**Background**

A regional plant-protection service lends spraying equipment to village teams who treat small, steep or wet plots where tractors cannot go. It is tendering for an agricultural spraying multicopter that two people can bring in a small van, set up at the field edge and fly many times a day in season. The service expects to buy 200 a year.

**Goals**

- Carry 10 litres (10 kg) of water-based spray and put it out at 3 bar in no more than 6 minutes, over a swath of at least 3 m.
- Hover with a full tank for at least 8 minutes on one charge.
- Give a total thrust of at least 1.8 times the full take-off weight, for gusts and climbs.
- Let one person fold it, refill it and change its batteries without tools.
- Let the team clean the liquid filter without emptying the tank.
- Send the pilot a forward picture, and warn of obstacles ahead and behind.

**Constraints**

- Take-off mass with a full tank: 25 kg at most, the limit of the service's flying permit.
- Folded, with batteries in place: within a cube of 0.85 m.
- On level ground, nothing but the landing gear comes within 50 mm of the soil.
- The filling opening is at least 55 mm clear, for pouring from canisters with gloves on.
- It uses the service's existing batteries: 6-cell packs of 22.2 V and 16 Ah, 193 x 77 x 66 mm, 2.05 kg each.
- It works in spray mist, dust and light rain.
- Price: no more than 6,000 euros each without batteries, at 200 a year, with tooling spread over the first two years.

The designer's answer:

**What the brief asks of the airframe**

The 25 kg limit less 10 kg of liquid leaves 15 kg, so I set a dry mass budget of 14.7 kg. The structure is sized for full thrust, 140 N at each of four rotors.

**Rotors and span**

1. *Four rotors, not six.* Six rotors with the same disc area would have 622 mm propellers, but half as many motors, controllers and folding joints again. The price decides for four. The trade-off is that one failed motor brings the craft down. The flight controller therefore keeps each flight 30 m inside ground cleared of people, crew included. It holds the craft to 5 m/s and to 10 m above its take-off point at the plot's lowest edge, so taller slopes are flown in steps, and it cuts the drive to every rotor within half a second of losing one. In that half second the other three, at hovering thrust, can push the craft sideways at 7.4 m/s², to 8.7 m/s and 3.4 m away; the fall from 10 m takes 1.4 s and carries it 12 m more. That makes 16 m, and the rest is for harder thrust, the rotors' run-down without a brake, wind, slope and the satellite fix. Fence and stop are to be tested; strips beside paths may stay unsprayed. Whether the service can clear that much ground around small plots is still to be asked.
2. *Propellers of 762 mm on a 1,300 mm motor diagonal.* Neighbouring rotor axes are then about 913 mm apart at blade height, which leaves about 150 mm between tips. The arms rise 6 degrees, which lifts the blades over the canopy.
3. *Direct-drive motors.* At 3,800 rpm a propeller needs about 5.1 N m for 140 N. The motor gives 0.095 N m/A x 55 A = 5.2 N m, with almost nothing to spare. Hovering full takes 5.1 x 64/140 = 2.3 N m, against 2.8 rated. A gearbox would add wear in spray and dust. Thrust passes from the shaft's head to its circlip, then through two 12 x 24 x 6 mm bearings to the base and four M4 screws.
4. *Folding blades.* They are glass-filled nylon, moulded round bronze bushes. At full speed each pulls about 1,900 N over some 150 mm² beside its bush, 12 to 13 MPa. Bending by thrust, the notch at the bush and fatigue come on top, to be worked out and tested before release. PTFE washers drag lightly, so a blade stays where it is folded and swings straight when it spins.

**Arms that fold by hand and fly stiff**

5. *Carbon laminate for the body plates and straight tubes, aluminium for the rest.* In aluminium of the same thickness, at 2.75 against 1.6 g/cm³, these plates and tubes would weigh 1.9 kg; in carbon they weigh 1.1 kg. The 0.8 kg saved does not by itself bring the craft under 25 kg, but the take-off mass below calls for it. The bent legs and milled fittings are aluminium, which serves the price better. Wet carbon corrodes aluminium, so the laminate has a thin glass ply on each face and sealed edges, the fittings that touch it are anodised, and the rivets through it are stainless.
6. *Arm tubes of 30 x 1.5 mm in carbon laminate.* The highest stress is at the root tube's rivet holes: 140 N x 438 mm / 778 mm³ = 79 MPa, not counting the spigot inside. With most plies lengthwise, such a tube should bear some 250 MPa beside a hole, about three times as much; a sample arm is to be loaded to confirm it.
7. *A threaded sleeve over the hinge.* The joint carries 140 N x 0.396 m = 55 N m. A bare hinge pin would have to hold the faces together over a lever of 24 mm at most, with 2.3 kN or more on one edge of its tongue. Instead an M39 x 2 sleeve draws a 30 degree cone and clamps the two knuckles face to face, so that the 5 mm pin can idle in flight. Hand tightness won't keep the faces shut at full thrust: that takes at least 55 N m / 18 mm = 3.1 kN, some 27 N m on the sleeve at a friction of 0.15. The lock needs a lever or cam that gives this by hand, then a test. An O-ring brakes the thread. The folded arm snaps into a clip on its root tube.

**Body and landing gear**

8. *Two plates, 48 mm apart.* The lower is 2 mm and the upper 1.5 mm, both carbon laminate, with two clamps per arm between them. Each 20 x 1.5 mm leg runs through the lower plate to the upper one, so the plates take its moment as a couple. A leg bolted only underneath would bend the lower plate. At full thrust each outer clamp pulls up with 1.35 kN and each inner one presses down with 1.2 kN, 55 mm apart. Laminate gives some 30% more than aluminium of the same thickness, so how far the plates bend there, and whether they crack, is to be tested.
9. *Tank between the legs, a pack on each side.* Both packs behind the tank would sit about 225 mm aft: 4.1 kg x 9.81 x 0.225 = 9 N m of constant trim. Beside the tank they balance each other, and their straps and plugs are within reach.

**Putting 10 litres on a 3 m swath**

10. *Two folding booms with four nozzles.* Nozzles under the motors would stand in only two lines, 0.46 m either side of the centre. The booms put them at 0.46 and 0.89 m. The outer pair lies just beyond the blade tips, at 0.84 m, so drift needs a field test.
11. *Flow.* Four tips at 0.5 l/min give 2 l/min. At 3 bar that is 10 W of hydraulic power, well within a 60 W, 5 l/min diaphragm pump.
12. *Valve ahead of the filter.* With the valve shut, the bowl unscrews while the tank is full.

**Power and leads**

13. *Two packs in series, 44.4 V.* Hover takes 3,000 W / 44.4 V = 68 A, so the packs need 110 A anti-spark plugs. The main rail has no fuse, because a blown one would stop all four rotors; the packs' own protection is to guard it. The service must still say whether its packs have such plugs and protection, and give 220 A for seconds without tripping, which would stop the rotors too. If not, the plugs or the rail's protection must change.
14. *Harness through the hinge.* Wires pass a 13 mm bore beside the pin, in smooth bushes and a braid. They have 50 mm of slack, of which folding takes 32 mm. Hoses have a bight at each boom pivot.

Bought parts include stators, magnet rings, bearings, controllers, radars, camera, pump, valve, filter, nozzles and fasteners.

**Making, at 200 a year**

- Body plates: milled from carbon laminate, with their edges sealed in epoxy.
- Other plates, sheet brackets and battery cages: laser-cut, then bent where needed, with 2 mm inside radii. No form tools.
- Clamps, pods, hubs, hangers and leg fittings: milled, with inside corners to suit a cutter.
- Knuckles, sleeves, motor parts, tank necks and caps: turned.
- Arm, skid and boom tubes: bought as rolled carbon tube, sawn and drilled in jigs, and sealed at the cuts. Legs are bent.
- Canopy: vacuum formed in ABS, with skirts leaning 5 degrees to leave the tool.
- Tank: rotationally moulded in HDPE with a 3 mm wall. Wide holes in the brackets take up its scatter.
- Blades and fold clips: injection moulded, since 800 of each blade hand and 800 clips a year carry their tools.
- Seals: cut from closed-cell foam sheet.

**Assembly and service**

1. Fit arm clamps, power board, electronics and leg sockets to the lower plate.
2. Add the landing gear and clamp the tank hangers to the legs.
3. Slide the tank in from the front, lower it onto the hangers and screw it down. Fit outlet, filter, pump and radars.
4. Build each arm with its motor, slide it into its clamps and plug it in.
5. Close with the upper plate and canopy.
6. Fit booms, battery cages and propellers, then strap in the packs.

For service, four screws free the canopy, and an arm comes out whole. When folding, the booms go up before the arms come in.

**Check against the brief**

- 10 litres: **missed** within the permit, as the take-off mass below shows; the tank is drawn for it, to be tested by filling.
- Empty within 6 minutes at 3 bar: met by the nozzle ratings, 10 / 2 = 5 minutes.
- Swath of 3 m: to be tested.
- Hover of 8 minutes: 710 Wh x 0.8 / 3,000 W = 11 minutes by estimate; to be tested.
- Thrust of 1.8 times weight: 4 x 140 / (26.0 x 9.81) = 2.2 by calculation, and about 2.0 on packs sagging to 42 V; to be tested on a thrust stand.
- Take-off mass of 25 kg: **missed**. Body 2.1, electronics 0.6, landing gear 2.0, tank and pump 1.8, arms 3.2, rotors 1.8, booms 0.4 and packs 4.1 come to 16.0 kg dry, 1.3 kg over my budget. Full, it weighs 26.0 kg, so under the permit it may carry only just under 9 litres. It must lose a little over 1 kg more, still to be worked out, first in the landing gear and milled fittings.
- Folded cube of 0.85 m: met, about 730 x 710 x 750 mm over blades and nozzles.
- Ground clearance of 50 mm: met, 65 mm under the inner nozzles and 74 mm under the battery cages; the hose bights hang about as low as the cages.
- Filling opening of 55 mm: met, 62 mm inside the strainer.
- Existing packs: they fit the cages by size; plugs and protection are open, as above.
- Folding, refilling and changing packs without tools: **missed** for folding, since the arm locks need more than hand tightness to hold in flight; their lever or cam isn't in the model yet, and is to be tested once added. Every other lock, cap, strap and plug is worked by hand.
- Filter cleaned with liquid in the tank: met.
- Forward picture and obstacle warning: a camera and two radars are fitted; range to be tested.
- Mist, dust and rain: foam seals close the canopy, but it has no sealing rating, and the battery plugs below it need a cover that isn't in the model yet; to be tested.
- Price: not costed; to be done, with tooling, before release. Aluminium stock, four rotors and the vacuum-formed canopy serve it; the carbon raises it.

The last 1 kg of weight saving is not in the model that follows. It holds up the release, since your permit and the full 10 litres hang on it. So do the arm locks, the blades' strength and the tests of the flight fence and the rotor stop, which protect people.

design.py (build123d, millimetres) builds the pieces and their assembly, and ends with product, the parts list, where each made piece names the folder of its shop programs. Its other words: bodies: what moves as one, the first standing still; joins: how the copies of a body hold; joints: a tree, each at 0 in the pose drawn; stops: copies that meet at the end of a range; followers: pushed along until they touch; cables: drawn only; order: each copy with the way it comes from, and how far; show: about six seconds of the product at work; limbs: a latch, tab or flap that bends as part of its piece; carries: the load of its use; yearly: how many are made in a year; spec: the ratings, loads, sizes and flows of such a product; drives: what moves each axis; tools: tool points with their payload; balances: it walks, flies, swims or balances. Part 1 of 4:

FILE: design.py
"""Folding crop-spraying quadcopter: 10 litre tank, 1300 mm motor diagonal, four nozzles on two booms.

The nose, with the filler, points to +x. Arms are numbered anticlockwise from the front left.
"""
import functools
import math
from collections import namedtuple

from build123d import *


Bore = namedtuple("Bore", "at along d depth thread pitch", defaults=(0, 0))  # thread: tapped depth; pitch: if fine
PITCH = {3: 0.5, 4: 0.7, 5: 0.8, 6: 1}  # ISO coarse threads
CLEAR = {3: 3.4, 4: 4.5, 5: 5.5}  # clearance holes
UP, DOWN, PLUS_X, MINUS_X, PLUS_Y, MINUS_Y = (0, 0, 1), (0, 0, -1), (1, 0, 0), (-1, 0, 0), (0, 1, 0), (0, -1, 0)
STANDING, HANGING = (Align.CENTER, Align.CENTER, Align.MIN), (Align.CENTER, Align.CENTER, Align.MAX)
BOTH = (1, -1)
LEAD_IN, PRESS, PLAY = 0.5, 0.02, 0.05  # chamfer; interference of a dowel; clearance of a close fit
SLIP = 0.15  # clearance of a seat over its tube
EDGE_BREAK = 0.3  # on cut edges that a hand meets
DRAFT = 0.6  # degrees, on moulded faces


def sin(angle):
    return math.sin(math.radians(angle))


def cos(angle):
    return math.cos(math.radians(angle))


def tan(angle):
    return math.tan(math.radians(angle))


def polar(radius, angle):
    return radius * cos(angle), radius * sin(angle)


# ---- Body
SHEET, BEND_R = 2, 2
BODY_Z = 450  # underside of the lower plate
DECK_Z = BODY_Z + SHEET
BODY_FRONT, BODY_REAR, BODY_SIDE, BODY_CORNER, EAR_PAD = 184, -170, 156, 196, 46
UPPER_T, UPPER_END, UPPER_SIDE, UPPER_CORNER, UPPER_WINDOW, KEY_HOLE = 1.5, 158, 145, 186, 136, 8
ARM_BEARINGS = (45, 135, 225, 315)
DIHEDRAL, ARM_Z = 6, 459  # the arms' axes meet on the centre line at this height
CLAMP_T, CLAMP_W, CLAMP_H, CLAMP_SCREW_Y, CLAMP_SLIT = 8, 54, 48, 21, 3
INNER_CLAMP_R, OUTER_CLAMP_R = 120, 175
UPPER_Z = DECK_Z + CLAMP_H
UPPER_TOP = UPPER_Z + UPPER_T
ANTENNA_X, ANTENNA_Y, ANTENNA_LUG = 185, 166, 9
LEAD_GROMMETS = [(99, 11), (99, -11)]
SERVICE_SOCKET, SERVICE_D, SERVICE_TOP, SERVICE_DROP, SERVICE_REACH = (-106, 38), 17, 12, 24, 28
CAMERA_X, CAMERA_SIZE, CAMERA_SCREW_Y = 166, (32, 72, 36), 24
LAMP_X, LAMP_SIZE, LAMP_SCREW_Y = -146, (50, 84, 22), 28
SOCKET_X, SOCKET_Y, SOCKET_DROP, SOCKET_BRACKET_W = 45, 93, 27, 50  # battery sockets
SOCKET_NUTS = [(-14, y * 14) for y in BOTH]
QS8_W, QS8_H, QS8_SCREW_Y = 26, 13, 18.5  # QS8 anti-spark socket in its panel holder

# ---- Canopy: each facet is a point on it, the bearing and the rise of its normal; those off y = 0 are mirrored
CANOPY_RIM_Z, CANOPY_WALL, CANOPY_R, SKIRT_LEAN = 454, 1.4, 5, 5
CANOPY_FRONT, CANOPY_REAR, CANOPY_SIDE = 182, -168, 154
CANOPY_FACETS = [
    ((95, 0, 555), 180, 86.5),  # roof
    ((0, CANOPY_SIDE, CANOPY_RIM_Z), 90, SKIRT_LEAN), ((0, 149, 510), 90, 52),  # side skirt and shoulder
    ((CANOPY_FRONT, 0, CANOPY_RIM_Z), 0, SKIRT_LEAN), ((177, 0, 514), 0, 63),  # nose
    ((CANOPY_REAR, 0, CANOPY_RIM_Z), 180, SKIRT_LEAN), ((-163, 0, 514), 180, 66),  # tail
    ((150, 150, CANOPY_RIM_Z), 45, SKIRT_LEAN), ((144, 144, 508), 45, 62),  # front corners
    ((-146, 146, CANOPY_RIM_Z), 135, SKIRT_LEAN), ((-140, 140, 508), 135, 68)]  # rear corners
EAR_FACETS = [((270, 0, 525), 0, 85), ((100, 0, 500), 180, 0), ((270, 0, 512), 0, SKIRT_LEAN), ((270, 29, 512), 84, SKIRT_LEAN), ((270, 29, 518), 84, 50)]
EAR_EDGE_Z, ARM_NOTCH_FROM, ARM_NOTCH_TO, ARM_NOTCH_W = 512, 200, 290, 140
CAMERA_NOTCH_W, CAMERA_NOTCH_Z = CAMERA_SIZE[1] + 4, DECK_Z + CAMERA_SIZE[2] + 2
CANOPY_SCREW_Y, CANOPY_SCREW_H = 62, 10
BRACKET_W, BRACKET_D, BRACKET_H, BRACKET_SCREW = 22, 16, 16, (-11, 7)
SEAL_T, SEAL_W, CAMERA_SEAL_W = 3, 8, 12  # closed-cell foam, which the rim squeezes by a third
ARM_SEAL_T, SEAL_LIP, SEAL_GRIP, ANTENNA_LEAD = 8, 1, 0.5, (-34, 9)

# ---- Power board
BOARD_SIZE, BOARD_CORNER, BOARD_T, STANDOFF_H = 128, 72, 2, 10
BOARD_Z = DECK_Z + STANDOFF_H
BOARD_TOP = BOARD_Z + BOARD_T
BOARD_SCREWS = [(x * 22, y * 57) for x in BOTH for y in BOTH]
BOARD_LEADS = [(55, y) for _, y in LEAD_GROMMETS]  # plus, minus
BOARD_PUMP, BOARD_MODULE, BOARD_HEADER = (-56, 14), (-56, -14), (0, -54)
BOARD_HOLE, XT60_SIZE, XT30_SIZE = 3.2, (17, 16, 8.5), (10, 5.5, 10)  # AMASS XT60 with signal pin, AMASS XT30
LEAD_HOLE, POLE_HOLE, PIN_HOLE, XT60_PITCH, XT60_POLES_BACK, XT60_PIN_BACK, XT30_PITCH = 4.4, 2.7, 1.5, 7.2, 16.4, 12.75, 5
CONTROLLER_SIZE, MODULE_SIZE, RECEIVER_SIZE = (72, 54, 16), (34, 40, 12), (26, 40, 12)
CONTROLLER_PORTS, PORT_PITCH, PORT_SIZE, TERMINAL_H, LUG_T, LUG_L, LUG_BARREL = 8, 5.5, (8, 4, 4), 9, 2, 20.5, 6.8
MODULE_AT, RECEIVER_AT, GNSS_D, GNSS_H = (-116, -8), (122, 0), 54, 14

# ---- Arms: s runs along an arm from the centre line
ARM_D, ARM_WALL = 30, 1.5
ARM_FIT = ARM_D + SLIP
ROOT_S, HINGE_S, MOTOR_S = 108, 260, 656
FOLD, FOLD_PIN_Y, FOLD_PIN_D, FOLD_PIN_L, PIN_LEAD_IN = 120, 11, 5, 24, 0.3
SLEEVE_BORE, ROOT_HEAD, ARM_HEAD, SPIGOT_D, SPIGOT_L, SPIGOT_BORE = 36, 30, 26, 26.8, 26, 24
KNUCKLE_D = SLEEVE_BORE - 0.08
LUG_R, LUG_ROOM, TONGUE_T, FORK_GAP = 5, 8, 12, 12.1
HARNESS_BORE, HARNESS_Y, KNUCKLE_WEB = 13, -4.4, 14
# The sleeve is a union nut: it screws onto the root knuckle and draws the arm knuckle's cone, so the two faces are clamped and the pin is idle
LOCK_D, LOCK_PITCH, THREAD_FROM, THREAD_TO = 39, 2, 15, 25  # M39 x 2, back from the hinge plane
CONE_ANGLE, SLEEVE_LIP = 30, 33.2  # the lip passes the rivets' heads
RELIEF_D, RELIEF_W, LOCK_RING, SLEEVE_SEAL_D = 36.3, 3, (36, 2), 39.5  # an O-ring in the relief, squeezed by a fifth, brakes the sleeve and keeps grit out
SLEEVE_D, SLEEVE_WAIST, SLEEVE_MOUTH, SLEEVE_END, SLEEVE_FLUTES, SLEEVE_FLUTE_D, SLEEVE_GRIP, SLEEVE_TRAVEL = 43, 39.5, -29.5, 28, 12, 8, 18, 48
# A clip on each root tube takes the folded arm, between its sleeve and the way of the rising boom, and lets go at 15 to 20 N on the motor
CLIP_AT, CLIP_W, CLIP_WALL, CLIP_MOUTH, CLIP_SADDLE_D, CLIP_SADDLE_W, CLIP_CHEEK, CLIP_STALK_T, CLIP_OPENS = 89, 22, 4, 49, 36, 22, 9, 3.5, 7
RIVET_FROM_END, RIVET_HOLE = 12, 3.3
BUNG_HEAD, HARNESS_D, TIE_W, TIE_T = 2, 10, 3.6, 1.2
RADIO_S, RADIO_AERIAL_X, RADIO_SIZE, RADIO_BACK, RADIO_LEAD_S, RADIO_LEAD_HOLE = 556, 44, (76, 28, 8), -24, 514, 5

# ---- Motors: z runs up a motor's axis from the arm's
POD_D, POD_WALL, POD_BOTTOM, POD_TOP, POD_ROOF = 92, 1.5, -18.5, 20, 2.5
NECK_D, NECK_END, NECK_ROOT, NECK_SEAT, NECK_LUG_Y, NECK_LUG_Z = 34, -90, -48, -47, 25, 8
PINCH_X, PINCH_Y, PINCH_SEAT, POD_SLIT, POD_SAW_D, POD_SAW_AT = (-83, -69), 20.5, -7, 1.5, 40, (-66, 33.5)
POD_RIVET_X = -60  # it clocks the motor on the tube
COVER_T, COVER_SCREW_R, POD_LAMP_X, POD_LAMP_D = 1.5, 41.5, -29, 12
ESC_SIZE, ESC_X, ESC_SOCKETS = (52, 42, 16), 10, [(x, -17) for x in (-20, -15, -10)]
MOTOR_PCD, PILOT_D, PILOT_H, PHASE_X, PHASE_HOLE, GROMMET_SEAT_D = 40, 30, 1.5, 36.25, 12, 16.5
PILOT_RECESS = PILOT_H + 0.2  # the pilot only centres the motor, which seats on its flange
SHAFT_D, BEARING_D, BEARING_W, SPACER_L = 12, 24, 6, 16  # 6901-2RS C3 on a k5 shaft
BEARING_SEAT_D = BEARING_D - 0.01  # M7: any tighter would close the bearing's play
SHIM_T = 0.5  # picked so that the circlip leaves no end float
LOWER_BEARING_Z = POD_TOP - PILOT_H
UPPER_BEARING_Z = LOWER_BEARING_Z + BEARING_W + SPACER_L
BEARING_TOP = UPPER_BEARING_Z + BEARING_W
BASE_R, STATOR_Z, STATOR_H, STATOR_D, STATOR_BORE, COIL_OVERHANG = 28, 27.5, 18, 81, 54, 3
BASE_POCKET_W, BASE_POCKET_R, BASE_POCKET_ARC, BASE_POCKET_Z = 11, 19.75, 36, 22.5
BELL_RIM, BELL_CEILING, BELL_TOP, BELL_BOSS_D, HUB_Z = 22.5, 50.5, 53, 32, 60
MAGNET_D, MAGNET_Z, MAGNET_H, AIR_GAP = 89, 26, 21, 0.5
VENTS, VENT_W, VENT_R, VENT_ARC = 8, 14, 32, 9  # however the hub is put on, each blade bolt ends over a vent
SHAFT_END, SHAFT_BORE, SHAFT_HEAD_D, SHAFT_HEAD_H, GROOVE_D, GROOVE_W = 16, 7, 15, 3, 11.5, 1.1  # DIN 471 groove
HUB_PCD, HUB_W, HUB_END_R, HUB_FLOOR, HUB_PLATE_T, PIVOT_R = 23, 36, 11, 2.8, 2, 32
BLADE_ROOT_R, BLADE_ROOT_T, BLADE_NECK = 17, 8, 18  # a blade pulls 1900 N at full speed: 12 MPa beside its bush
BLADE_EYE, BLADE_BUSH_D, BUSH_GROOVE, WASHER_T, NIP = 8, 12, (10.5, 2), 0.5, 0.01  # the washers are picked by thickness to give this nip within 0.02
BLADE_SKIN, BLADE_RIM, BLADE_RIB, BLADE_SLOTS, BLADE_CORED_TO = 3.5, 4, 2.8, 5, 46  # the root is cored out from below
HUB_BLOCK = PIVOT_R - BLADE_ROOT_R - 0.4
HUB_H = HUB_FLOOR + BLADE_ROOT_T + 2 * WASHER_T
BLADE_Z = HUB_Z + HUB_H - WASHER_T - BLADE_ROOT_T / 2
BLADE_SWING, CAMBER = 91.5, 0.07  # blunt edges leave a camber of 5% of the chord
BLADE_STATIONS = [  # from the pivot: place, chord, blade angle, thickness, height of the edges, lead of the chord's middle
    (BLADE_NECK, 2 * BLADE_ROOT_R, 0, BLADE_ROOT_T, BLADE_ROOT_T, 0), (31, 35, 4, 6.2, 5, 0), (46, 42, 12, 4.6, 2.4, -2), (64, 56, 18, 4.4, 1.1, -6),
    (88, 66, 18.5, 4.3, 1, -8), (125, 66, 15.5, 4, 0.9, -8), (170, 60, 12.5, 3.7, 0.9, -6), (220, 52, 10.5, 3.3, 0.9, -4),
    (270, 43, 9, 2.8, 0.9, -3), (312, 35, 8, 2.3, 0.9, -2), (336, 27, 7.5, 2, 0.9, -2), (349, 18, 7.5, 1.7, 0.9, -3)]  # 30 x 11 inch: 140 N and 5.1 N m at 3800 rpm
PROPELLER_ANGLES = (-80, -65, -38, 0)

# ---- Landing gear: in a leg's frame x points outward and z up the leg, from the skid's axis
TUBE_D, TUBE_WALL, LEG_WALL = 20, 1, 1.5
TUBE_FIT = TUBE_D + SLIP
SKID_Y, SKID_L, FOAM_D, PLUG_HEAD = 285, 670, 36, 3
SKID_Z = FOAM_D / 2
LEG_X, LEG_TOP_Y, SPLAY, KNEE_R = 62, 135, 24, 100
KNEE_Z = SKID_Z + (SKID_Y - LEG_TOP_Y) / tan(SPLAY)
LEG_PLUG_D, LEG_PLUG_L, LEG_PLUG_HEAD, LEG_PLUG_THREAD = 16.8, 11, 1.5, 5  # a leg runs on through the body, so that both plates take its moment as a couple
PEG_D, PEG_L, PEG_SEAT = 3, 10, 4.5  # spring pins place and clock all that is clamped to the legs
FITTING_W, FITTING_T, FITTING_R, CROSS_HOLE = 30, 25, 8.5, 4.2  # leg sockets and tees
SOCKET_H, SOCKET_FLANGE, SOCKET_SCREWS, SOCKET_PIN = 44, (30, 50, 7), [(x * 9, y * 19.5) for x in BOTH for y in BOTH], 28
TEE_H, TEE_SHOULDER, TEE_SEAT, TEE_PIN = 46, 17, 13, 33
FOAM_FROM = LEG_X + FITTING_T / 2 + 2
CAP_W, CAP_H, CAP_T, CAP_GAP, CAP_SCREW_Y = 38, 13, 12, 0.5, 14.5  # split clamps on the legs
CAGE_W, CAGE_D, CAGE_H, CAGE_Y, CAGE_Z, CAGE_CLAMP_Z = 84, 88, 128, 272, 76, 190
CAGE_BAR, CAGE_BAND, CAGE_FLOOR_W, CAGE_SIDE_FROM, CAGE_WINDOW_R = 13, 24, 70, 8, 10
CAGE_LIP, GUARD_T = 30, 6  # the lip keeps a pack from tipping, the guards keep it off the screws' tips
CAGE_LEDGE, CAGE_LEDGE_W, CAGE_LEDGE_TO = 18, 24, 74  # a tab of each side is folded under the floor
PACK_SIZE, PACK_GAP, PAD_T, STRAP_W, STRAP_T = (66, 77, 193), 5, 2, 20, 1.5
PACK_Z = SHEET + PAD_T

# ---- Tank: facets as for the canopy
TANK_WALL, TANK_R, TANK_SIDE, KEEL_Z, TANK_TOP = 3, 10, 118, 180, 364
TANK_FRONT, TANK_REAR, TANK_NOSE = 205, -180, 288
FILLER_X, FILLER_Z, FILLER_TILT = 234, 354, 8
TANK_SHOULDER = ((0, TANK_SIDE, 290), 90, 35)
HULL_FACETS = [
    ((0, 0, TANK_TOP), 0, 90), ((0, 0, KEEL_Z), 0, -90), ((0, TANK_SIDE, 282), 90, 0), TANK_SHOULDER, ((0, TANK_SIDE, 272), 90, -39),
    ((TANK_REAR, 0, 282), 180, 0), ((TANK_REAR, 0, 314), 180, 42), ((TANK_REAR, 0, 208), 180, -42), ((TANK_REAR, 56, 282), 128, 0), ((TANK_REAR, 56, 326), 128, 30),
    ((TANK_FRONT, 46, 282), 58, 0), ((TANK_FRONT, 0, 282), 0, 0), ((TANK_FRONT, 0, 202), 0, -54), ((150, 0, TANK_TOP), 0, 60)]
NOSE_FACETS = [
    ((FILLER_X, 0, FILLER_Z), 0, 90 - FILLER_TILT), ((0, 0, TANK_TOP), 0, 90), TANK_SHOULDER, ((80, 0, 300), 180, 0), ((0, 0, 240), 0, -90),
    ((TANK_NOSE, 0, 320), 0, 0), ((262, 54, 320), 74, 0), ((262, 54, 320), 40, 0), ((TANK_NOSE, 0, 304), 0, -57), ((262, 54, 312), 66, -42)]
LEDGE_Z, LEDGE_Y, LEDGE_W, LEDGE_R, LEDGE_RIM_R, TANK_SCREW_Y = 274, 88, 34, 4, 5, 103
OUTLET_X, SUMP_H, SUMP_D, SUMP_TOP_D = 85, 10, 60, 76
KEEL_SCREW_Y = 18
KEEL_HOLE_D, KEEL_WASHER = 5.6, (4.3, 9, 0.8)  # the hole takes up 1.6 mm each way between two inserts, and its rim still bears on them; ISO 7089 M4
INSERT_D, INSERT_KNURL_D, INSERT_L, INSERT_HOLE_L = 6, 6.4, 8, 9
INSERT_HEAD_D, INSERT_HEAD_T = 10, 1.5  # flush in the wall: tabs and brackets are screwed against this head, so that no screw draws its insert out
Neck = namedtuple("Neck", "flange_d flange_h thread_d pitch height bore")
FILLER = Neck(90, 3, 80, 3, 23, 66)  # M80 x 3
OUTLET = Neck(52, 3, 40, 2, 20, 28)  # M40 x 2
STRAINER_SEAT_D, STRAINER_RIM, NECK_TONGUE = 70, 3, 2  # the tongue centres a neck in the tank's wall
GASKET_T, GASKET_SQUEEZED = 2, 1.7
Cap = namedtuple("Cap", "d skirt roof flutes port port_pitch")
FILLER_CAP = Cap(112, 16, 5, 16, 8, 1.25)  # M8 port for the vent
OUTLET_CAP = Cap(54, 14, 8, 10, 13.16, 1.337)  # G1/4 port
CAP_FLUTE_D, CAP_FLUTE_DEPTH, CAP_EDGE = 10, 2, 2
OUTLET_Z = KEEL_Z - SUMP_H
ELBOW_Z = OUTLET_Z - OUTLET.height - GASKET_SQUEEZED - OUTLET_CAP.roof
ELBOW_DROP, ELBOW_REACH = 17.5, 30
PIPE_Z = ELBOW_Z - ELBOW_DROP
HANGER_Z, HANGER_T, HANGER_SADDLE, TAB_W, TAB_T, RAIL_D, RAIL_X = 272, 16, 14, 16, 5, 10, -27
TAB_HOLE_D, TANK_WASHER = 7.5, (4.3, 12, 1.6)  # the wide hole takes up the moulding's 1%
PUMP_X, PUMP_HEAD, PUMP_MOTOR_D, PUMP_L, PUMP_PORT = -72, (52, 56, 52), 48, 123, 38
PUMP_DROP = KEEL_Z - PIPE_Z - PUMP_HEAD[2] / 2
PUMP_FLANGE, PUMP_FLANGE_SCREW, PUMP_SCREWS = 46, 38, [(x * 11, y * 18) for x in BOTH for y in BOTH]
FILTER_L, METER_GAP, METER_L, TEE_REACH = 62, 20, 34, 20
FILTER_STEM, BOWL_X, BOWL_TOP, BOWL_H, BOWL_THREAD_D, BOWL_THREAD_L, BOWL_PITCH = 18, 29, -12, 32, 28, 7, 1.5
VALVE_D, VALVE_FROM, VALVE_L, VALVE_TO, VALVE_BORE, VALVE_STEM_D = 13, 9, 14.5, 25.5, 7, 8
P_CLIP_T, P_CLIP_REACH, P_CLIP_D = 2, 13, 4
SUCTION_D, HOSE_D, PUSH_IN = 12, 8, 11  # polyurethane tube, and how far it goes into a port
RADAR_SCREW_X, RADAR_REACH, RADAR_RISE, RADAR_SIZE, RADAR_BRACKET_W = (160, -135), 55, 42, (20, 84, 50), 56

# ---- Spray booms: in a boom's frame x runs outward from its pivot
BOOM_UP_LEG, BOOM_PIVOT, BOOM_RISE, BOOM_L, BOOM_FOLD = 104, 30, 11.5, 622, 94  # folded, a boom and its hose stand between the canopy and the folded arm
CLEVIS_WALL, CLEVIS_L, CLEVIS_H, CLEVIS_GAP, CHEEK_T, CLEVIS_CAP_Z = 15, 51, 34, 18.2, 6, 10
BOOM_TONGUE_T, BOOM_SHOULDER, BOOM_SPIGOT_D, BOOM_SPIGOT_L, BOOM_PIN_D, BOOM_PIN_L, LATCH_R = 18, 26, 17.8, 22, 5, 30, 11
NOZZLE_STATIONS, NOZZLE_PORT_DROP, NOZZLE_PORT, NOZZLE_STALK, NOZZLE_CAP_H = (175, 610), 14, 20, 50, 24
HOSE_TIE_STATIONS = (320, 465)
RING_W, RING_WALL, RING_FOOT, RING_EAR, RING_SLIT = 14, 3.5, 12, 10, 3


# ================================================================ Features that several pieces share
def outline(*points, plane=Plane.XY):
    with BuildSketch(plane) as shape:
        with BuildLine():
            Polyline(*points, close=True)
        make_face()
    return shape.sketch


def spin(*points, mode=Mode.ADD):
    """Revolves (radius, z) points about z."""
    revolve(outline(*points, plane=Plane.XZ), axis=Axis.Z, mode=mode)


def spin_x(*points):
    """Revolves (radius, x) points about x."""
    revolve(outline(*[(x, r) for r, x in points]), axis=Axis.X)


def rod(at, along, d, length, mode=Mode.ADD):
    with Locations(Plane(at, z_dir=along)):
        Cylinder(d / 2, length, align=STANDING, mode=mode)


def lead_in(mouth, along, d, size=LEAD_IN):
    """Chamfers the mouth of a bore."""
    with Locations(Plane(mouth, z_dir=along)):
        Cone(d / 2 + size, d / 2 - size, 2 * size, align=STANDING, mode=Mode.SUBTRACT)


def core_d(hole):
    return round(hole.d - (hole.pitch or PITCH[hole.d]), 1) if hole.thread else hole.d


def drill(holes):
    """Drilled holes with their points; a thread is drawn at its major diameter."""
    for hole in holes:
        r = core_d(hole) / 2
        rod(hole.at, hole.along, 2 * r, hole.depth, Mode.SUBTRACT)
        with Locations(Plane(hole.at, z_dir=hole.along).offset(hole.depth)):
            Cone(r, 0, r / tan(59), align=STANDING, mode=Mode.SUBTRACT)
        if hole.thread:
            rod(hole.at, hole.along, hole.d, hole.thread, Mode.SUBTRACT)


def bolt_circle(diameter, first=45):
    return [polar(diameter / 2, first + 90 * k) for k in range(4)]


def punch(points, d):
    with Locations(*points):
        Circle(d / 2, mode=Mode.SUBTRACT)


def octagon(front, rear, side, corner):
    """A rectangle whose corners are cut square to the arms, at that distance from the centre."""
    reach = corner * math.sqrt(2)
    left = [(front, reach - front), (reach - side, side), (side - reach, side), (rear, reach + rear)]
    return left + [(x, -y) for x, y in reversed(left)]


def round_corners(sketch, radius, near):
    fillet([sketch.vertices().sort_by_distance((*point, 0))[0] for point in near], radius)


def faceted(facets, inset):
    """The block that the facets enclose, each moved inward by inset."""
    with BuildPart() as block:
        Box(1400, 1400, 1400)
        for (x, y, z), bearing, rise in facets:
            for side in BOTH if y else (1,):
                normal = Vector(cos(bearing) * cos(rise), side * sin(bearing) * cos(rise), sin(rise))
                split(bisect_by=Plane(Vector(x, side * y, z) - normal * inset, z_dir=normal), keep=Keep.BOTTOM)
    return block.part


def folded_strip(points, plane, start, width):
    """Sheet bent through square corners: points follow its outer face, with the metal on their left."""
    ways = [(Vector(b) - Vector(a)).normalized() for a, b in zip(points, points[1:])]
    lefts = [Vector(-way.Y, way.X) * SHEET for way in ways]
    shifts = [lefts[0], *(a + b for a, b in zip(lefts, lefts[1:])), lefts[-1]]
    inner = [tuple(Vector(p) + shift)[:2] for p, shift in zip(points, shifts)]
    with BuildPart() as strip:
        with BuildSketch(plane.offset(start)) as edge:
            with BuildLine():
                Polyline(*points, *reversed(inner), close=True)
            make_face()
            for k, (a, b) in enumerate(zip(ways, ways[1:]), 1):
                outside, inside = (points[k], inner[k]) if a.cross(b).Z > 0 else (inner[k], points[k])
                round_corners(edge, BEND_R + SHEET, [outside])
                round_corners(edge, BEND_R, [inside])
        extrude(amount=width, dir=plane.z_dir)
    return strip.part


def tube(d, wall, length):
    rod((0, 0, 0), PLUS_X, d, length)
    rod((0, 0, 0), PLUS_X, d - 2 * wall, length, Mode.SUBTRACT)


# ================================================================ Frames
ARMS = [Rot(0, 0, bearing) * Pos(0, 0, ARM_Z) * Rot(0, -DIHEDRAL, 0) for bearing in ARM_BEARINGS]
HINGES = [arm * Pos(HINGE_S, 0, 0) for arm in ARMS]
MOTORS = [arm * Pos(MOTOR_S, 0, 0) for arm in ARMS]
ROTORS = [motor * Rot(0, 0, angle) for motor, angle in zip(MOTORS, PROPELLER_ANGLES)]
PIVOTS = [rotor * Rot(0, 0, turn) * Pos(PIVOT_R, 0, 0) for rotor in ROTORS for turn in (0, 180)]
SIDES = [Rot(0, 0, 90), Rot(0, 0, -90)]  # left, right: x points outward
LEG_TOPS = [side * Pos(0, y * LEG_X, 0) for side in SIDES for y in BOTH]
FEET = [top * Pos(SKID_Y, 0, SKID_Z) * Rot(0, -SPLAY, 0) for top in LEG_TOPS]
CLEVISES = [foot * Pos(0, 0, BOOM_UP_LEG) for foot in (FEET[0], FEET[3])]  # on the rear legs
BOOMS = [clevis * Pos(BOOM_PIVOT, 0, 0) * Rot(0, SPLAY - BOOM_RISE, 0) for clevis in CLEVISES]
HANGER_UP_LEG, CAGE_UP_LEG = ((z - SKID_Z) / cos(SPLAY) for z in (HANGER_Z, CAGE_CLAMP_Z))
HANGERS = [foot * Pos(0, 0, HANGER_UP_LEG) for foot in FEET]
CAGE_CLAMPS = [foot * Pos(0, 0, CAGE_UP_LEG) * Rot(0, 0, -90 * y) for foot, y in zip(FEET, 2 * BOTH)]
CAGES = [Rot(0, 0, turn) * Pos(0, -CAGE_Y, CAGE_Z) for turn in (180, 0)]
FILLER_SEAT = Pos(FILLER_X, 0, FILLER_Z) * Rot(0, FILLER_TILT, 0)
OUTLET_SEAT = Pos(OUTLET_X, 0, OUTLET_Z) * Rot(180, 0, 0)
RADAR_SEATS = [Pos(x, 0, KEEL_Z) * Rot(0, 0, turn) for x, turn in zip(RADAR_SCREW_X, (0, 180))]
SOCKET_SEATS = [Pos(SOCKET_X, y * SOCKET_Y, BODY_Z) for y in BOTH]
SKIRT_INSET = CANOPY_WALL / cos(SKIRT_LEAN) - (CANOPY_RIM_Z - DECK_Z) * tan(SKIRT_LEAN)
BRACKET_SEATS = [Rot(0, 0, turn) * Pos(abs(x) - SKIRT_INSET, y * CANOPY_SCREW_Y, DECK_Z) for x, turn in ((CANOPY_FRONT, 0), (CANOPY_REAR, 180)) for y in BOTH]


def at(frame, x=0, y=0, z=0):
    return tuple((frame * Pos(x, y, z)).position)


def way(frame, x=0, y=0, z=0):
    return tuple((Vector(at(frame, x, y, z)) - frame.position).normalized())


def clamp_frames(radius):
    return [Rot(0, 0, bearing) * Pos(radius, 0, DECK_Z) for bearing in ARM_BEARINGS]


def clamp_screws(y):
    return [at(frame, y=y)[:2] for radius in (INNER_CLAMP_R, OUTER_CLAMP_R) for frame in clamp_frames(radius)]


LOCATING_SCREWS = [at(frame)[:2] for frame in clamp_frames(INNER_CLAMP_R)]  # where a tube is bent least
LEG_AXES = [at(top, LEG_TOP_Y)[:2] for top in LEG_TOPS]
LEG_SCREWS = [at(top, LEG_TOP_Y + x, y)[:2] for top in LEG_TOPS for x, y in SOCKET_SCREWS]
SOCKET_BRACKET_SCREWS = [at(seat, x, y)[:2] for seat in SOCKET_SEATS for x, y in SOCKET_NUTS]
BRACKET_SCREWS = [at(seat, BRACKET_SCREW[0], y * BRACKET_SCREW[1])[:2] for seat in BRACKET_SEATS for y in BOTH]
CAMERA_SCREWS = [(CAMERA_X, y * CAMERA_SCREW_Y) for y in BOTH]
LAMP_SCREWS = [(LAMP_X, y * LAMP_SCREW_Y) for y in BOTH]
ANTENNAS = [(ANTENNA_X, y * ANTENNA_Y) for y in BOTH]


# ================================================================ Body
def deck_edge(inset):
    """The lower plate's edge, which follows the canopy's rim and the flanks of its ears."""
    front, rear, side = BODY_FRONT - inset, BODY_REAR + inset, BODY_SIDE - inset
    reach, pad = (BODY_CORNER - inset) * math.sqrt(2), (EAR_PAD - inset) * math.sqrt(2)
    ear = [((reach - pad) / 2, (reach + pad) / 2), (side - pad, side)]
    left = [(front, reach - front), *ear, *[(-x, y) for x, y in reversed(ear)], (rear, reach + rear)]
    return left + [(x, -y) for x, y in reversed(left)]


def lower_plate_flat():
    with BuildSketch() as flat:
        Polygon(*deck_edge(0), align=None)
        for (x, y), turn in zip(ANTENNAS, (45, -45)):  # outriggers for the antennas
            with Locations(Pos(x, y) * Rot(0, 0, turn)):
                SlotCenterPoint((-40, 0), (0, 0), 2 * ANTENNA_LUG)
        fillet([v for v in flat.vertices() if math.hypot(v.X, v.Y) < 215 and min(math.dist((v.X, v.Y), p) for p in ANTENNAS) > 20], 4)
        punch(clamp_screws(CLAMP_SCREW_Y) + clamp_screws(-CLAMP_SCREW_Y) + LEG_SCREWS + SOCKET_BRACKET_SCREWS, CLEAR[4])
        punch(BOARD_SCREWS + BRACKET_SCREWS + CAMERA_SCREWS + LAMP_SCREWS, CLEAR[3])
        punch(ANTENNAS + [(LAMP_X, 0)], 6.5)
        punch(LEAD_GROMMETS, 12)
        punch([SERVICE_SOCKET], SERVICE_D + 0.4)
        punch(LEG_AXES, TUBE_D + 1)
    return flat.sketch


def make_lower_plate():
    with BuildPart() as plate:
        extrude(lower_plate_flat(), SHEET, dir=UP)
        chamfer([edge for face in plate.faces().filter_by(Plane.XY) for edge in face.outer_wire().edges()], EDGE_BREAK)
    return plate.part


def make_upper_plate():
    with BuildPart() as plate:
        with BuildSketch() as flat:
            Polygon(*octagon(UPPER_END, -UPPER_END, UPPER_SIDE, UPPER_CORNER), align=None)
            fillet(flat.vertices(), 10)
            RectangleRounded(UPPER_WINDOW, UPPER_WINDOW, 24, mode=Mode.SUBTRACT)
            with Locations(RECEIVER_AT, (MODULE_AT[0], 0)):
                RectangleRounded(32, 56, 12, mode=Mode.SUBTRACT)
            punch(LAMP_SCREWS + SOCKET_BRACKET_SCREWS, KEY_HOLE)  # a key reaches the screws below
            punch(clamp_screws(CLAMP_SCREW_Y) + clamp_screws(-CLAMP_SCREW_Y) + LOCATING_SCREWS, CLEAR[4])
            punch(LEG_AXES, 5.3)
        extrude(amount=UPPER_T)
    return plate.part


def clamp_axis(radius):
    """Height of the arm's axis in the clamp that stands at that radius."""
    return ARM_Z + radius * tan(DIHEDRAL) - DECK_Z


def arm_clamp_holes(radius):
    slit = clamp_axis(radius)
    holes = [Bore((0, -CLAMP_SCREW_Y, 0), UP, 4, 13, 10), Bore((0, -CLAMP_SCREW_Y, CLAMP_H), DOWN, 4, 13, 10),
             Bore((0, CLAMP_SCREW_Y, CLAMP_H), DOWN, CLEAR[4], CLAMP_H - slit - 0.5), Bore((0, CLAMP_SCREW_Y, 0), UP, 4, slit + 4, slit + 1)]
    return holes + [Bore((0, 0, CLAMP_H), DOWN, 4, 18, 16)] * (radius == INNER_CLAMP_R)


def arm_clamp_outline():
    with BuildSketch(Plane.YZ) as face:
        RectangleRounded(CLAMP_W, CLAMP_H, 2, align=(Align.CENTER, Align.MIN))
    return face.sketch


def arm_clamp(radius):
    with BuildPart() as clamp:
        extrude(arm_clamp_outline(), CLAMP_T / 2, both=True)
        with Locations((0, 0, clamp_axis(radius))):
            Cylinder(ARM_FIT / 2, 2 * CLAMP_T, rotation=(0, 90 - DIHEDRAL, 0), mode=Mode.SUBTRACT)
            Box(CLAMP_T, CLAMP_W, CLAMP_SLIT, align=(Align.CENTER, Align.MIN, Align.CENTER), mode=Mode.SUBTRACT)
        lead_in((CLAMP_T / 2, 0, clamp_axis(radius + CLAMP_T / 2)), MINUS_X, ARM_FIT)
        drill(arm_clamp_holes(radius))
    return clamp.part


def make_inner_arm_clamp():
    return arm_clamp(INNER_CLAMP_R)


def make_outer_arm_clamp():
    return arm_clamp(OUTER_CLAMP_R)


@functools.cache
def canopy_core():
    """The sharp-edged block that the canopy's faces and radii stand off from."""
    foot = [((0, 0, CANOPY_RIM_Z - 30), 0, -90)]
    ear = faceted(EAR_FACETS + foot, CANOPY_R)
    with BuildPart() as core:
        add(faceted(CANOPY_FACETS + foot, CANOPY_R))
        add([Rot(0, 0, bearing) * ear for bearing in ARM_BEARINGS])
    return core.part


@functools.cache
def canopy_body(inset):
    """The canopy as a solid, inset from its outer face, and running on below its rim."""
    with BuildPart() as body:
        add(canopy_core())
        offset(amount=CANOPY_R - inset, kind=Kind.ARC)
    return body.part


SKIRT_SCREW = Pos(-CANOPY_SCREW_H * tan(SKIRT_LEAN), 0, CANOPY_SCREW_H) * Rot(0, 90 - SKIRT_LEAN, 0)  # on a bracket's face
CANOPY_HOLES = [Bore(at(seat * SKIRT_SCREW, z=CANOPY_WALL), way(seat * SKIRT_SCREW, z=-1), CLEAR[3], 4) for seat in BRACKET_SEATS]


def make_canopy():
    with BuildPart() as canopy:
        add(canopy_body(0))
        split(bisect_by=Plane.XY.offset(CANOPY_RIM_Z))
        add(canopy_body(CANOPY_WALL), mode=Mode.SUBTRACT)
        with BuildSketch(Plane.XY.offset(EAR_EDGE_Z)):  # the arms leave under the ears
            with PolarLocations(ARM_NOTCH_FROM, 4, ARM_BEARINGS[0]):
                Rectangle(ARM_NOTCH_TO - ARM_NOTCH_FROM, ARM_NOTCH_W, align=(Align.MIN, Align.CENTER))
        extrude(amount=-80, mode=Mode.SUBTRACT)
        with Locations((CANOPY_FRONT, 0, CAMERA_NOTCH_Z)):
            Box(30, CAMERA_NOTCH_W, 60, align=HANGING, mode=Mode.SUBTRACT)
        drill(CANOPY_HOLES)
    return canopy.part


def make_rim_seal():
    with BuildPart() as seal:
        with BuildSketch() as flat:
            Polygon(*deck_edge(0), align=None)
            fillet(flat.vertices(), 4)
            Polygon(*deck_edge(SEAL_W), align=None, mode=Mode.SUBTRACT)
            with Locations(*[at(seat, -BRACKET_D / 2)[:2] for seat in BRACKET_SEATS]):
                Rectangle(BRACKET_D, BRACKET_W, mode=Mode.SUBTRACT)
            with Locations((BODY_FRONT, 0)):
                Rectangle(*CAMERA_SIZE[:2], mode=Mode.SUBTRACT)
        extrude(amount=SEAL_T)
    return seal.part


def make_camera_seal():
    window = CAMERA_SIZE[1] - 2 * SEAL_GRIP, CAMERA_SIZE[2] - SEAL_T - SEAL_GRIP
    with BuildPart() as seal:
        with BuildSketch():
            Rectangle(window[0] + 2 * CAMERA_SEAL_W, window[1] + CAMERA_SEAL_W, align=(Align.CENTER, Align.MIN))
            Rectangle(*window, align=(Align.CENTER, Align.MIN), mode=Mode.SUBTRACT)
        extrude(amount=SEAL_T)
    return seal.part


def across_arm(bearing, radius):
    """An upright plane that stands on the deck and looks out along an arm."""
    return Plane((*polar(radius, bearing), DECK_Z), x_dir=polar(1, bearing + 90), z_dir=polar(1, bearing))


def arm_seal(bearing):
    """A foam wall round a root tube; the canopy comes down on its edge."""
    face = across_arm(bearing, UPPER_CORNER + ARM_SEAL_T)
    opening = face.to_local_coords(section(canopy_core(), face))
    with BuildPart() as seal:
        with BuildSketch():
            add(opening)
            offset(amount=CANOPY_R - CANOPY_WALL + SEAL_LIP)
            with Locations((0, CANOPY_RIM_Z - DECK_Z)):
                Rectangle(2 * ARM_NOTCH_W, ARM_NOTCH_W, align=(Align.CENTER, Align.MAX), mode=Mode.SUBTRACT)
            punch([(0, clamp_axis(UPPER_CORNER + ARM_SEAL_T / 2))], ARM_D - 2 * SEAL_GRIP)
        extrude(amount=ARM_SEAL_T, dir=UP)
    return seal.part


ANTENNA_LEAD_HOLE = Bore((*ANTENNA_LEAD, ARM_SEAL_T), DOWN, 1.5, ARM_SEAL_T + 1)


def make_front_arm_seal():
    with BuildPart() as seal:
        add(arm_seal(ARM_BEARINGS[0]))
        drill([ANTENNA_LEAD_HOLE])
    return seal.part


def make_rear_arm_seal():
    return arm_seal(ARM_BEARINGS[1])


CANOPY_BRACKET_HOLES = [Bore(at(SKIRT_SCREW), way(SKIRT_SCREW, z=-1), 3, 10, 8), *[Bore((BRACKET_SCREW[0], y * BRACKET_SCREW[1], 0), UP, 3, 10, 8) for y in BOTH]]


def canopy_bracket_side():
    return outline((0, 0), (-BRACKET_H * tan(SKIRT_LEAN), BRACKET_H), (3 - BRACKET_D, BRACKET_H), (-BRACKET_D, BRACKET_H - 3), (-BRACKET_D, 0), plane=Plane.XZ)


def make_canopy_bracket():
    with BuildPart() as bracket:
        extrude(canopy_bracket_side(), BRACKET_W / 2, both=True)
        drill(CANOPY_BRACKET_HOLES)
    return bracket.part


def make_power_board():
    with BuildPart() as board:
        with BuildSketch():
            Polygon(*octagon(BOARD_SIZE / 2, -BOARD_SIZE / 2, BOARD_SIZE / 2, BOARD_CORNER), align=None)
            punch(BOARD_SCREWS, BOARD_HOLE)
            punch(BOARD_LEADS, LEAD_HOLE)
            punch([at(Rot(0, 0, bearing), BOARD_CORNER - XT60_POLES_BACK, s * XT60_PITCH / 2) for bearing in ARM_BEARINGS for s in BOTH], POLE_HOLE)
            punch([polar(BOARD_CORNER - XT60_PIN_BACK, bearing) for bearing in ARM_BEARINGS], PIN_HOLE)
            punch([(x, y + s * XT30_PITCH / 2) for x, y in (BOARD_PUMP, BOARD_MODULE) for s in BOTH], POLE_HOLE)
        extrude(amount=BOARD_T)
    return board.part


SOCKET_BRACKET_H, SOCKET_BRACKET_D, QS8_WINDOW, CLINCH_HOLE = SOCKET_DROP + 12, 23, (QS8_W + 0.6, QS8_H + 0.6), 5.4


def make_socket_bracket():
    with BuildPart() as bracket:
        add(folded_strip([(0, -SOCKET_BRACKET_H), (0, 0), (-SOCKET_BRACKET_D, 0)], Plane.XZ, -SOCKET_BRACKET_W / 2, SOCKET_BRACKET_W))
        with BuildSketch(Plane.YZ):
            with Locations((0, -SOCKET_DROP)):
                Rectangle(*QS8_WINDOW)
                with GridLocations(2 * QS8_SCREW_Y, 0, 2, 1):
                    Circle(CLEAR[3] / 2)
        extrude(amount=-SHEET, mode=Mode.SUBTRACT)
        drill([Bore((x, y, 0), DOWN, CLINCH_HOLE, SHEET) for x, y in SOCKET_NUTS])
    return bracket.part


# ================================================================ Arms
def rivet_holes(x, d):
    return [Bore((x, 0, z * d / 2), (0, 0, -z), RIVET_HOLE, 5) for z in BOTH]


ROOT_TUBE_L = HINGE_S - ROOT_HEAD - ROOT_S
ARM_TUBE_S = HINGE_S + ARM_HEAD
ARM_TUBE_L = MOTOR_S + NECK_SEAT - ARM_TUBE_S
LOCATING_Z = ARM_D / 2 + 0.5
LOCATING_X = INNER_CLAMP_R / cos(DIHEDRAL) + LOCATING_Z * tan(DIHEDRAL) - ROOT_S
ROOT_TUBE_HOLES = rivet_holes(ROOT_TUBE_L - RIVET_FROM_END, ARM_D) + [Bore((LOCATING_X, 0, LOCATING_Z), (-sin(DIHEDRAL), 0, -cos(DIHEDRAL)), 4.2, 4)]
ARM_TUBE_HOLES = [*rivet_holes(RIVET_FROM_END, ARM_D), rivet_holes(MOTOR_S + POD_RIVET_X - ARM_TUBE_S, ARM_D)[0],
                  Bore((RADIO_LEAD_S - ARM_TUBE_S, 0, -ARM_D / 2), UP, RADIO_LEAD_HOLE, 4)]  # the last is a vent and lead hole


def make_root_tube():
    with BuildPart() as root:
        tube(ARM_D, ARM_WALL, ROOT_TUBE_L)
        drill(ROOT_TUBE_HOLES)
    return root.part


def make_arm_tube():
    with BuildPart() as arm:
        tube(ARM_D, ARM_WALL, ARM_TUBE_L)
        drill(ARM_TUBE_HOLES)
    return arm.part


def spigot(head):
    end = head + SPIGOT_L
    return [(SPIGOT_D / 2, head), (SPIGOT_D / 2, end - 1), (SPIGOT_D / 2 - 0.6, end)]


# The knuckles as turned: radius, and distance back from the hinge plane
RELIEF_TO, CONE_END_D = THREAD_TO + RELIEF_W, SLEEVE_LIP - 0.4


def on_cone(d):
    return d / 2, ARM_HEAD - (d - CONE_END_D) / 2 / tan(CONE_ANGLE)


ROOT_KNUCKLE_OUTSIDE = [(KNUCKLE_D / 2, -LUG_R), (KNUCKLE_D / 2, THREAD_FROM - 1.5), (LOCK_D / 2, THREAD_FROM), (LOCK_D / 2, THREAD_TO), (RELIEF_D / 2, THREAD_TO),
                        (RELIEF_D / 2, RELIEF_TO), (LOCK_D / 2, RELIEF_TO), (LOCK_D / 2, ROOT_HEAD), *spigot(ROOT_HEAD)]
ARM_KNUCKLE_OUTSIDE = [(KNUCKLE_D / 2, -LUG_R), on_cone(KNUCKLE_D), on_cone(CONE_END_D), *spigot(ARM_HEAD)]


def knuckle_plan(toward):
    """Seen along the pin: the face that shuts, the lug, and the bevel that stops the fold."""
    far = KNUCKLE_D / 2 + 4
    with BuildSketch() as plan:
        add(outline((0, -far), (0, FOLD_PIN_Y), (toward * (far - FOLD_PIN_Y) * tan(FOLD / 2), far), (toward * 70, far), (toward * 70, -far)))
        with Locations((0, FOLD_PIN_Y)):
            Circle(LUG_R)
        round_corners(plan, 3.5, [(0, FOLD_PIN_Y - LUG_R), (toward * LUG_R * sin(FOLD / 2), FOLD_PIN_Y + LUG_R * cos(FOLD / 2))])
    return plan.sketch


def knuckle(toward, outside, lug_height, pin_hole):
    end = outside[-1][1]
    with BuildPart() as part:
        section = [(0, -LUG_R), *outside, (SPIGOT_BORE / 2, end), (SPIGOT_BORE / 2, KNUCKLE_WEB), (0, KNUCKLE_WEB)]
        spin_x(*[(r, toward * back) for r, back in section])
        extrude(knuckle_plan(toward), KNUCKLE_D, both=True, mode=Mode.INTERSECT)
        for z in BOTH:  # room for the other half's lugs
            rod((0, FOLD_PIN_Y, z * lug_height / 2), (0, 0, z), 2 * LUG_ROOM, KNUCKLE_D, Mode.SUBTRACT)
        rod((-toward * LUG_R, HARNESS_Y, 0), (toward, 0, 0), HARNESS_BORE, LUG_R + KNUCKLE_WEB, Mode.SUBTRACT)
        rod((0, FOLD_PIN_Y, -lug_height / 2), UP, pin_hole, lug_height, Mode.SUBTRACT)
        lead_in((0, FOLD_PIN_Y, -lug_height / 2), UP, pin_hole, PIN_LEAD_IN)
        drill(rivet_holes(toward * (end - SPIGOT_L + RIVET_FROM_END), SPIGOT_D))
    return part.part


def make_root_knuckle():
    with BuildPart() as root:
        add(knuckle(-1, ROOT_KNUCKLE_OUTSIDE, FOLD_PIN_L, FOLD_PIN_D - PRESS))
        with Locations((-LUG_ROOM, HARNESS_Y, 0)):  # the fork
            Box(2 * LUG_ROOM, KNUCKLE_D, FORK_GAP, align=(Align.MIN, Align.MIN, Align.CENTER), mode=Mode.SUBTRACT)
    return root.part


def make_arm_knuckle():
    with BuildPart() as arm:
        add(knuckle(1, ARM_KNUCKLE_OUTSIDE, TONGUE_T, FOLD_PIN_D + PLAY))
    return arm.part


SLEEVE_THREAD, SLEEVE_RELIEF_END = (0.5 - THREAD_TO, -THREAD_FROM), RELIEF_W - THREAD_FROM
SLEEVE_OUTSIDE = [(SLEEVE_D / 2 - 0.3, SLEEVE_MOUTH), (SLEEVE_D / 2, SLEEVE_MOUTH + 0.3), (SLEEVE_D / 2, SLEEVE_RELIEF_END + 2), (SLEEVE_WAIST / 2, SLEEVE_RELIEF_END + 2),
                  (SLEEVE_WAIST / 2, SLEEVE_END - SLEEVE_GRIP), (SLEEVE_D / 2, SLEEVE_END - SLEEVE_GRIP), (SLEEVE_D / 2, SLEEVE_END - 3), (SLEEVE_D / 2 - 3, SLEEVE_END)]
SLEEVE_INSIDE = [(SLEEVE_SEAL_D / 2 + LEAD_IN, SLEEVE_MOUTH), (SLEEVE_SEAL_D / 2, SLEEVE_MOUTH + 1.4), (SLEEVE_SEAL_D / 2, SLEEVE_THREAD[0]), (LOCK_D / 2, SLEEVE_THREAD[0]),
                 (LOCK_D / 2, SLEEVE_RELIEF_END), (SLEEVE_BORE / 2 + 0.4, SLEEVE_RELIEF_END), (SLEEVE_BORE / 2, SLEEVE_RELIEF_END + 1), on_cone(SLEEVE_BORE), on_cone(SLEEVE_LIP),
                 (SLEEVE_LIP / 2, SLEEVE_END)]
SLEEVE_FLUTE_R = SLEEVE_D / 2 - 0.9 + SLEEVE_FLUTE_D / 2

def make_lock_sleeve():
    with BuildPart() as sleeve:
        spin_x(*SLEEVE_OUTSIDE, *reversed(SLEEVE_INSIDE))
        with BuildSketch(Plane.YZ.offset(SLEEVE_END)):
            with PolarLocations(SLEEVE_FLUTE_R, SLEEVE_FLUTES):
                Circle(SLEEVE_FLUTE_D / 2)
        extrude(amount=-SLEEVE_GRIP, mode=Mode.SUBTRACT)
    return sleeve.part


CLIP = Pos(0, FOLD_PIN_Y, 0) * Rot(0, 0, FOLD) * Pos(CLIP_AT, -FOLD_PIN_Y, 0)  # from the hinge: on the folded arm's axis
ROOT_RIVET_X = -ROOT_HEAD - RIVET_FROM_END
CLIP_SADDLE = CLIP.inverse() * Pos(ROOT_RIVET_X, 0, 0)
CLIP_R = ARM_D / 2 + CLIP_WALL
CLIP_STALK = [at(CLIP_SADDLE, CLIP_SADDLE_W / 2 - 0.5, ARM_D / 3)[:2], (0.5 - CLIP_W / 2, CLIP_R + 4), (0.5 - CLIP_W / 2, CLIP_R - 2), (CLIP_W / 2, CLIP_R - 2),
              (CLIP_W / 2, CLIP_R + 4), (0, CLIP_R + 8), at(CLIP_SADDLE, 0.5 - CLIP_SADDLE_W / 2, ARM_D / 3)[:2]]


def drafted_across(section, width):
    """A section of the YZ plane, drawn out along x; its ends are drafted from z = 0."""
    half, top = width / 2, width / 2 - ARM_D * tan(DRAFT)
    with BuildPart() as block:
        extrude(section, width, both=True)
        extrude(outline((half, 0), (top, ARM_D), (-top, ARM_D), (-half, 0), (-top, -ARM_D), (top, -ARM_D), plane=Plane.XZ), ARM_D, both=True, mode=Mode.INTERSECT)
    return block.part


def between_jaws(length):
    with BuildPart() as room:
        with BuildSketch(Plane.YZ.offset(-CLIP_W / 2)) as mouth:
            Circle(ARM_D / 2)
            add(outline((0, 0), *[polar(ARM_D, 180 - s * CLIP_MOUTH) for s in BOTH]))
            fillet(mouth.vertices().sort_by_distance((-ARM_D / 4, 0, 0))[:2], 2)
        extrude(amount=length, taper=-DRAFT)
    return room.part


def in_saddle(length):
    r = (ARM_D + SLIP) / 2
    with BuildPart() as room:
        with BuildSketch(Plane.YZ):
            Circle(r)
            add(outline((0, r), (-length, r + length * tan(1)), (-length, -r - length * tan(1)), (0, -r)))
        extrude(amount=length, both=True)
    return CLIP_SADDLE * room.part


def make_fold_clip():  # jaws on a stalk, whose saddle lies under the root tube's rivets
    with BuildSketch(Plane.YZ) as jaws:
        Circle(CLIP_R)
    with BuildSketch(Plane.YZ) as saddle:
        Circle(CLIP_SADDLE_D / 2)
        Rectangle(CLIP_SADDLE_D, CLIP_SADDLE_D, align=(Align.MAX, Align.CENTER))
        split(bisect_by=Plane.YZ.offset(-CLIP_CHEEK))
    with BuildPart() as clip:
        add([drafted_across(jaws.sketch, CLIP_W), CLIP_SADDLE * drafted_across(saddle.sketch, CLIP_SADDLE_W)])
        extrude(outline(*CLIP_STALK), CLIP_STALK_T / 2, both=True)
        add([between_jaws(CLIP_W), in_saddle(CLIP_SADDLE_W)], mode=Mode.SUBTRACT)
        rod(at(CLIP_SADDLE, z=-CLIP_SADDLE_D / 2), UP, RIVET_HOLE, CLIP_SADDLE_D, Mode.SUBTRACT)
    return clip.part


# ================================================================ Motors and propellers
COVER_SCREWS = bolt_circle(2 * COVER_SCREW_R)
POD_CEILING = POD_TOP - POD_ROOF
POD_COVER_HOLES = [Bore((x, y, POD_BOTTOM), UP, 3, 11, 8.5) for x, y in COVER_SCREWS]
POD_PINCH_HOLES = [Bore((x, PINCH_Y, PINCH_SEAT), UP, 4, 25, 22) for x in PINCH_X]
POD_PINCH_CLEAR = [Bore((x, PINCH_Y, PINCH_SEAT), UP, CLEAR[4], -PINCH_SEAT - POD_SLIT / 2) for x in PINCH_X]
POD_MOTOR_HOLES = [Bore((x, y, POD_TOP), DOWN, CLEAR[4], POD_ROOF + 1) for x, y in bolt_circle(MOTOR_PCD, 0)]
POD_PHASE_HOLES = [Bore((PHASE_X, 0, POD_TOP), DOWN, PHASE_HOLE, POD_ROOF + 1)]
POD_RIVET_HOLES = rivet_holes(POD_RIVET_X, NECK_D)[:1]
POD_SHAFT_HOLE, POD_CABLE_HOLE, PINCH_HEAD_HOLE = 21, 25, 8


def pod_plan():
    with BuildSketch() as plan:
        Circle(POD_D / 2)
        add(outline((NECK_END, -NECK_D / 2), (0, -NECK_D / 2), (0, NECK_LUG_Y), (NECK_END, NECK_LUG_Y)))
        round_corners(plan, 8.5, [(-POD_D / 2, -NECK_D / 2), (-POD_D / 2, NECK_LUG_Y)])
    return plan.sketch


def pod_room():
    with BuildSketch() as room:
        Circle(POD_D / 2 - POD_WALL)
        punch(COVER_SCREWS, 7.5)
        fillet([v for v in room.vertices() if abs(v.Y) > 1], 8.5)
    return room.sketch


def neck_section():
    """The tube clamp seen from its mouth: round, with a lug for the pinch screws."""
    touch = math.degrees(math.atan2(NECK_LUG_Z, NECK_LUG_Y) + math.acos(NECK_D / 2 / math.hypot(NECK_LUG_Y, NECK_LUG_Z)))
    with BuildSketch(Plane.YZ.offset(NECK_END)) as neck:
        with BuildLine():
            ThreePointArc(polar(NECK_D / 2, touch), (-NECK_D / 2, 0), polar(NECK_D / 2, -touch))
            Polyline(polar(NECK_D / 2, -touch), (NECK_LUG_Y, -NECK_LUG_Z), (NECK_LUG_Y, NECK_LUG_Z), polar(NECK_D / 2, touch))
        make_face()
    return neck.sketch


def make_motor_pod():
    with BuildPart() as pod:
        extrude(Pos(0, 0, POD_BOTTOM) * pod_plan(), POD_TOP - POD_BOTTOM, dir=UP)
        split(bisect_by=Plane.YZ.offset(NECK_ROOT))
        extrude(neck_section(), NECK_ROOT - NECK_END, dir=PLUS_X)
        extrude(Pos(0, 0, POD_BOTTOM) * pod_room(), POD_CEILING - POD_BOTTOM, dir=UP, mode=Mode.SUBTRACT)
        rod((NECK_END, 0, 0), PLUS_X, ARM_FIT, NECK_SEAT - NECK_END, Mode.SUBTRACT)
        lead_in((NECK_END, 0, 0), PLUS_X, ARM_FIT)
        rod((NECK_SEAT, 0, 0), PLUS_X, POD_CABLE_HOLE, 6, Mode.SUBTRACT)
        rod((0, 0, POD_TOP), DOWN, PILOT_D, PILOT_RECESS, Mode.SUBTRACT)
        rod((0, 0, POD_TOP), DOWN, POD_SHAFT_HOLE, POD_ROOF, Mode.SUBTRACT)
        rod((PHASE_X, 0, POD_TOP), DOWN, GROMMET_SEAT_D, POD_ROOF - SHEET, Mode.SUBTRACT)
        with BuildSketch():  # saw cut
            SlotCenterPoint((NECK_END, POD_SAW_AT[1]), POD_SAW_AT, POD_SAW_D)
        extrude(amount=POD_SLIT / 2, both=True, mode=Mode.SUBTRACT)
        for x in PINCH_X:
            rod((x, PINCH_Y, PINCH_SEAT), DOWN, PINCH_HEAD_HOLE, 12, Mode.SUBTRACT)
        drill(POD_COVER_HOLES + POD_PINCH_HOLES + POD_PINCH_CLEAR + POD_MOTOR_HOLES + POD_PHASE_HOLES + POD_RIVET_HOLES)
    return pod.part


def make_pod_cover():
    with BuildPart() as cover:
        with BuildSketch():
            Circle(POD_D / 2)
            punch(COVER_SCREWS, CLEAR[3])
            punch([(POD_LAMP_X, 0)], POD_LAMP_D + 0.3)
        extrude(amount=COVER_T)
    return cover.part


STATOR_SEAT_D = STATOR_BORE - 0.04
BASE_TOP = BEARING_TOP + 2
PILOT_R = (PILOT_D - PLAY) / 2
BASE_UNDERSIDE = [(PILOT_R - LEAD_IN, LOWER_BEARING_Z), (PILOT_R, LOWER_BEARING_Z + LEAD_IN), (PILOT_R, POD_TOP), (BASE_R, POD_TOP)]
BASE_TOPSIDE = [(14, BASE_TOP), (14, STATOR_Z + STATOR_H), (STATOR_SEAT_D / 2 - LEAD_IN, STATOR_Z + STATOR_H), (STATOR_SEAT_D / 2, STATOR_Z + STATOR_H - LEAD_IN),
                (STATOR_SEAT_D / 2, STATOR_Z), (BASE_R, STATOR_Z)]
BASE_INSIDE = [(BEARING_SEAT_D / 2 + 0.3, LOWER_BEARING_Z), (BEARING_SEAT_D / 2, LOWER_BEARING_Z + 0.3), (BEARING_SEAT_D / 2, BEARING_TOP), (10.5, BEARING_TOP), (10.5, BASE_TOP)]
BASE_HOLES = [Bore((x, y, POD_TOP), UP, 4, 13, 10) for x, y in bolt_circle(MOTOR_PCD, 0)]


def arc_slots(count, radius, arc, width, first):
    with BuildSketch() as slots:
        for k in range(count):
            SlotArc(Edge.make_circle(radius, start_angle=first + 360 / count * k - arc / 2, end_angle=first + 360 / count * k + arc / 2), width)
    return slots.sketch


def base_pockets():
    return arc_slots(4, BASE_POCKET_R, BASE_POCKET_ARC, BASE_POCKET_W, 45)


def make_motor_base():
    with BuildPart() as base:
        spin(*BASE_UNDERSIDE, *reversed(BASE_TOPSIDE), *reversed(BASE_INSIDE))
        extrude(Pos(0, 0, BASE_POCKET_Z) * base_pockets(), STATOR_H + 10, dir=UP, mode=Mode.SUBTRACT)
        drill(BASE_HOLES)
    return base.part


SPACER = (21, BEARING_D - 0.1, SPACER_L)  # bore, outside, length
THRUST_RING = (SHAFT_D + 0.1, 15.5, BELL_CEILING - SHIM_T - BEARING_TOP)
INNER_SPACER, SPACER_COLLAR = (SHAFT_D + 0.2, 15.5, SPACER_L), (SPACER[0] - 0.6, 2)


def ring(bore, outside, height):
    with BuildPart() as part:
        spin((bore / 2, 0), (outside / 2, 0), (outside / 2, height), (bore / 2, height))
    return part.part


def make_bearing_spacer():
    return ring(*SPACER)


def inner_spacer_outside():
    r, collar, (low, high) = INNER_SPACER[1] / 2, SPACER_COLLAR[0] / 2, ((SPACER_L - s * SPACER_COLLAR[1]) / 2 for s in BOTH)
    return [(r, 0), (r, low), (collar, low), (collar, high), (r, high), (r, SPACER_L)]
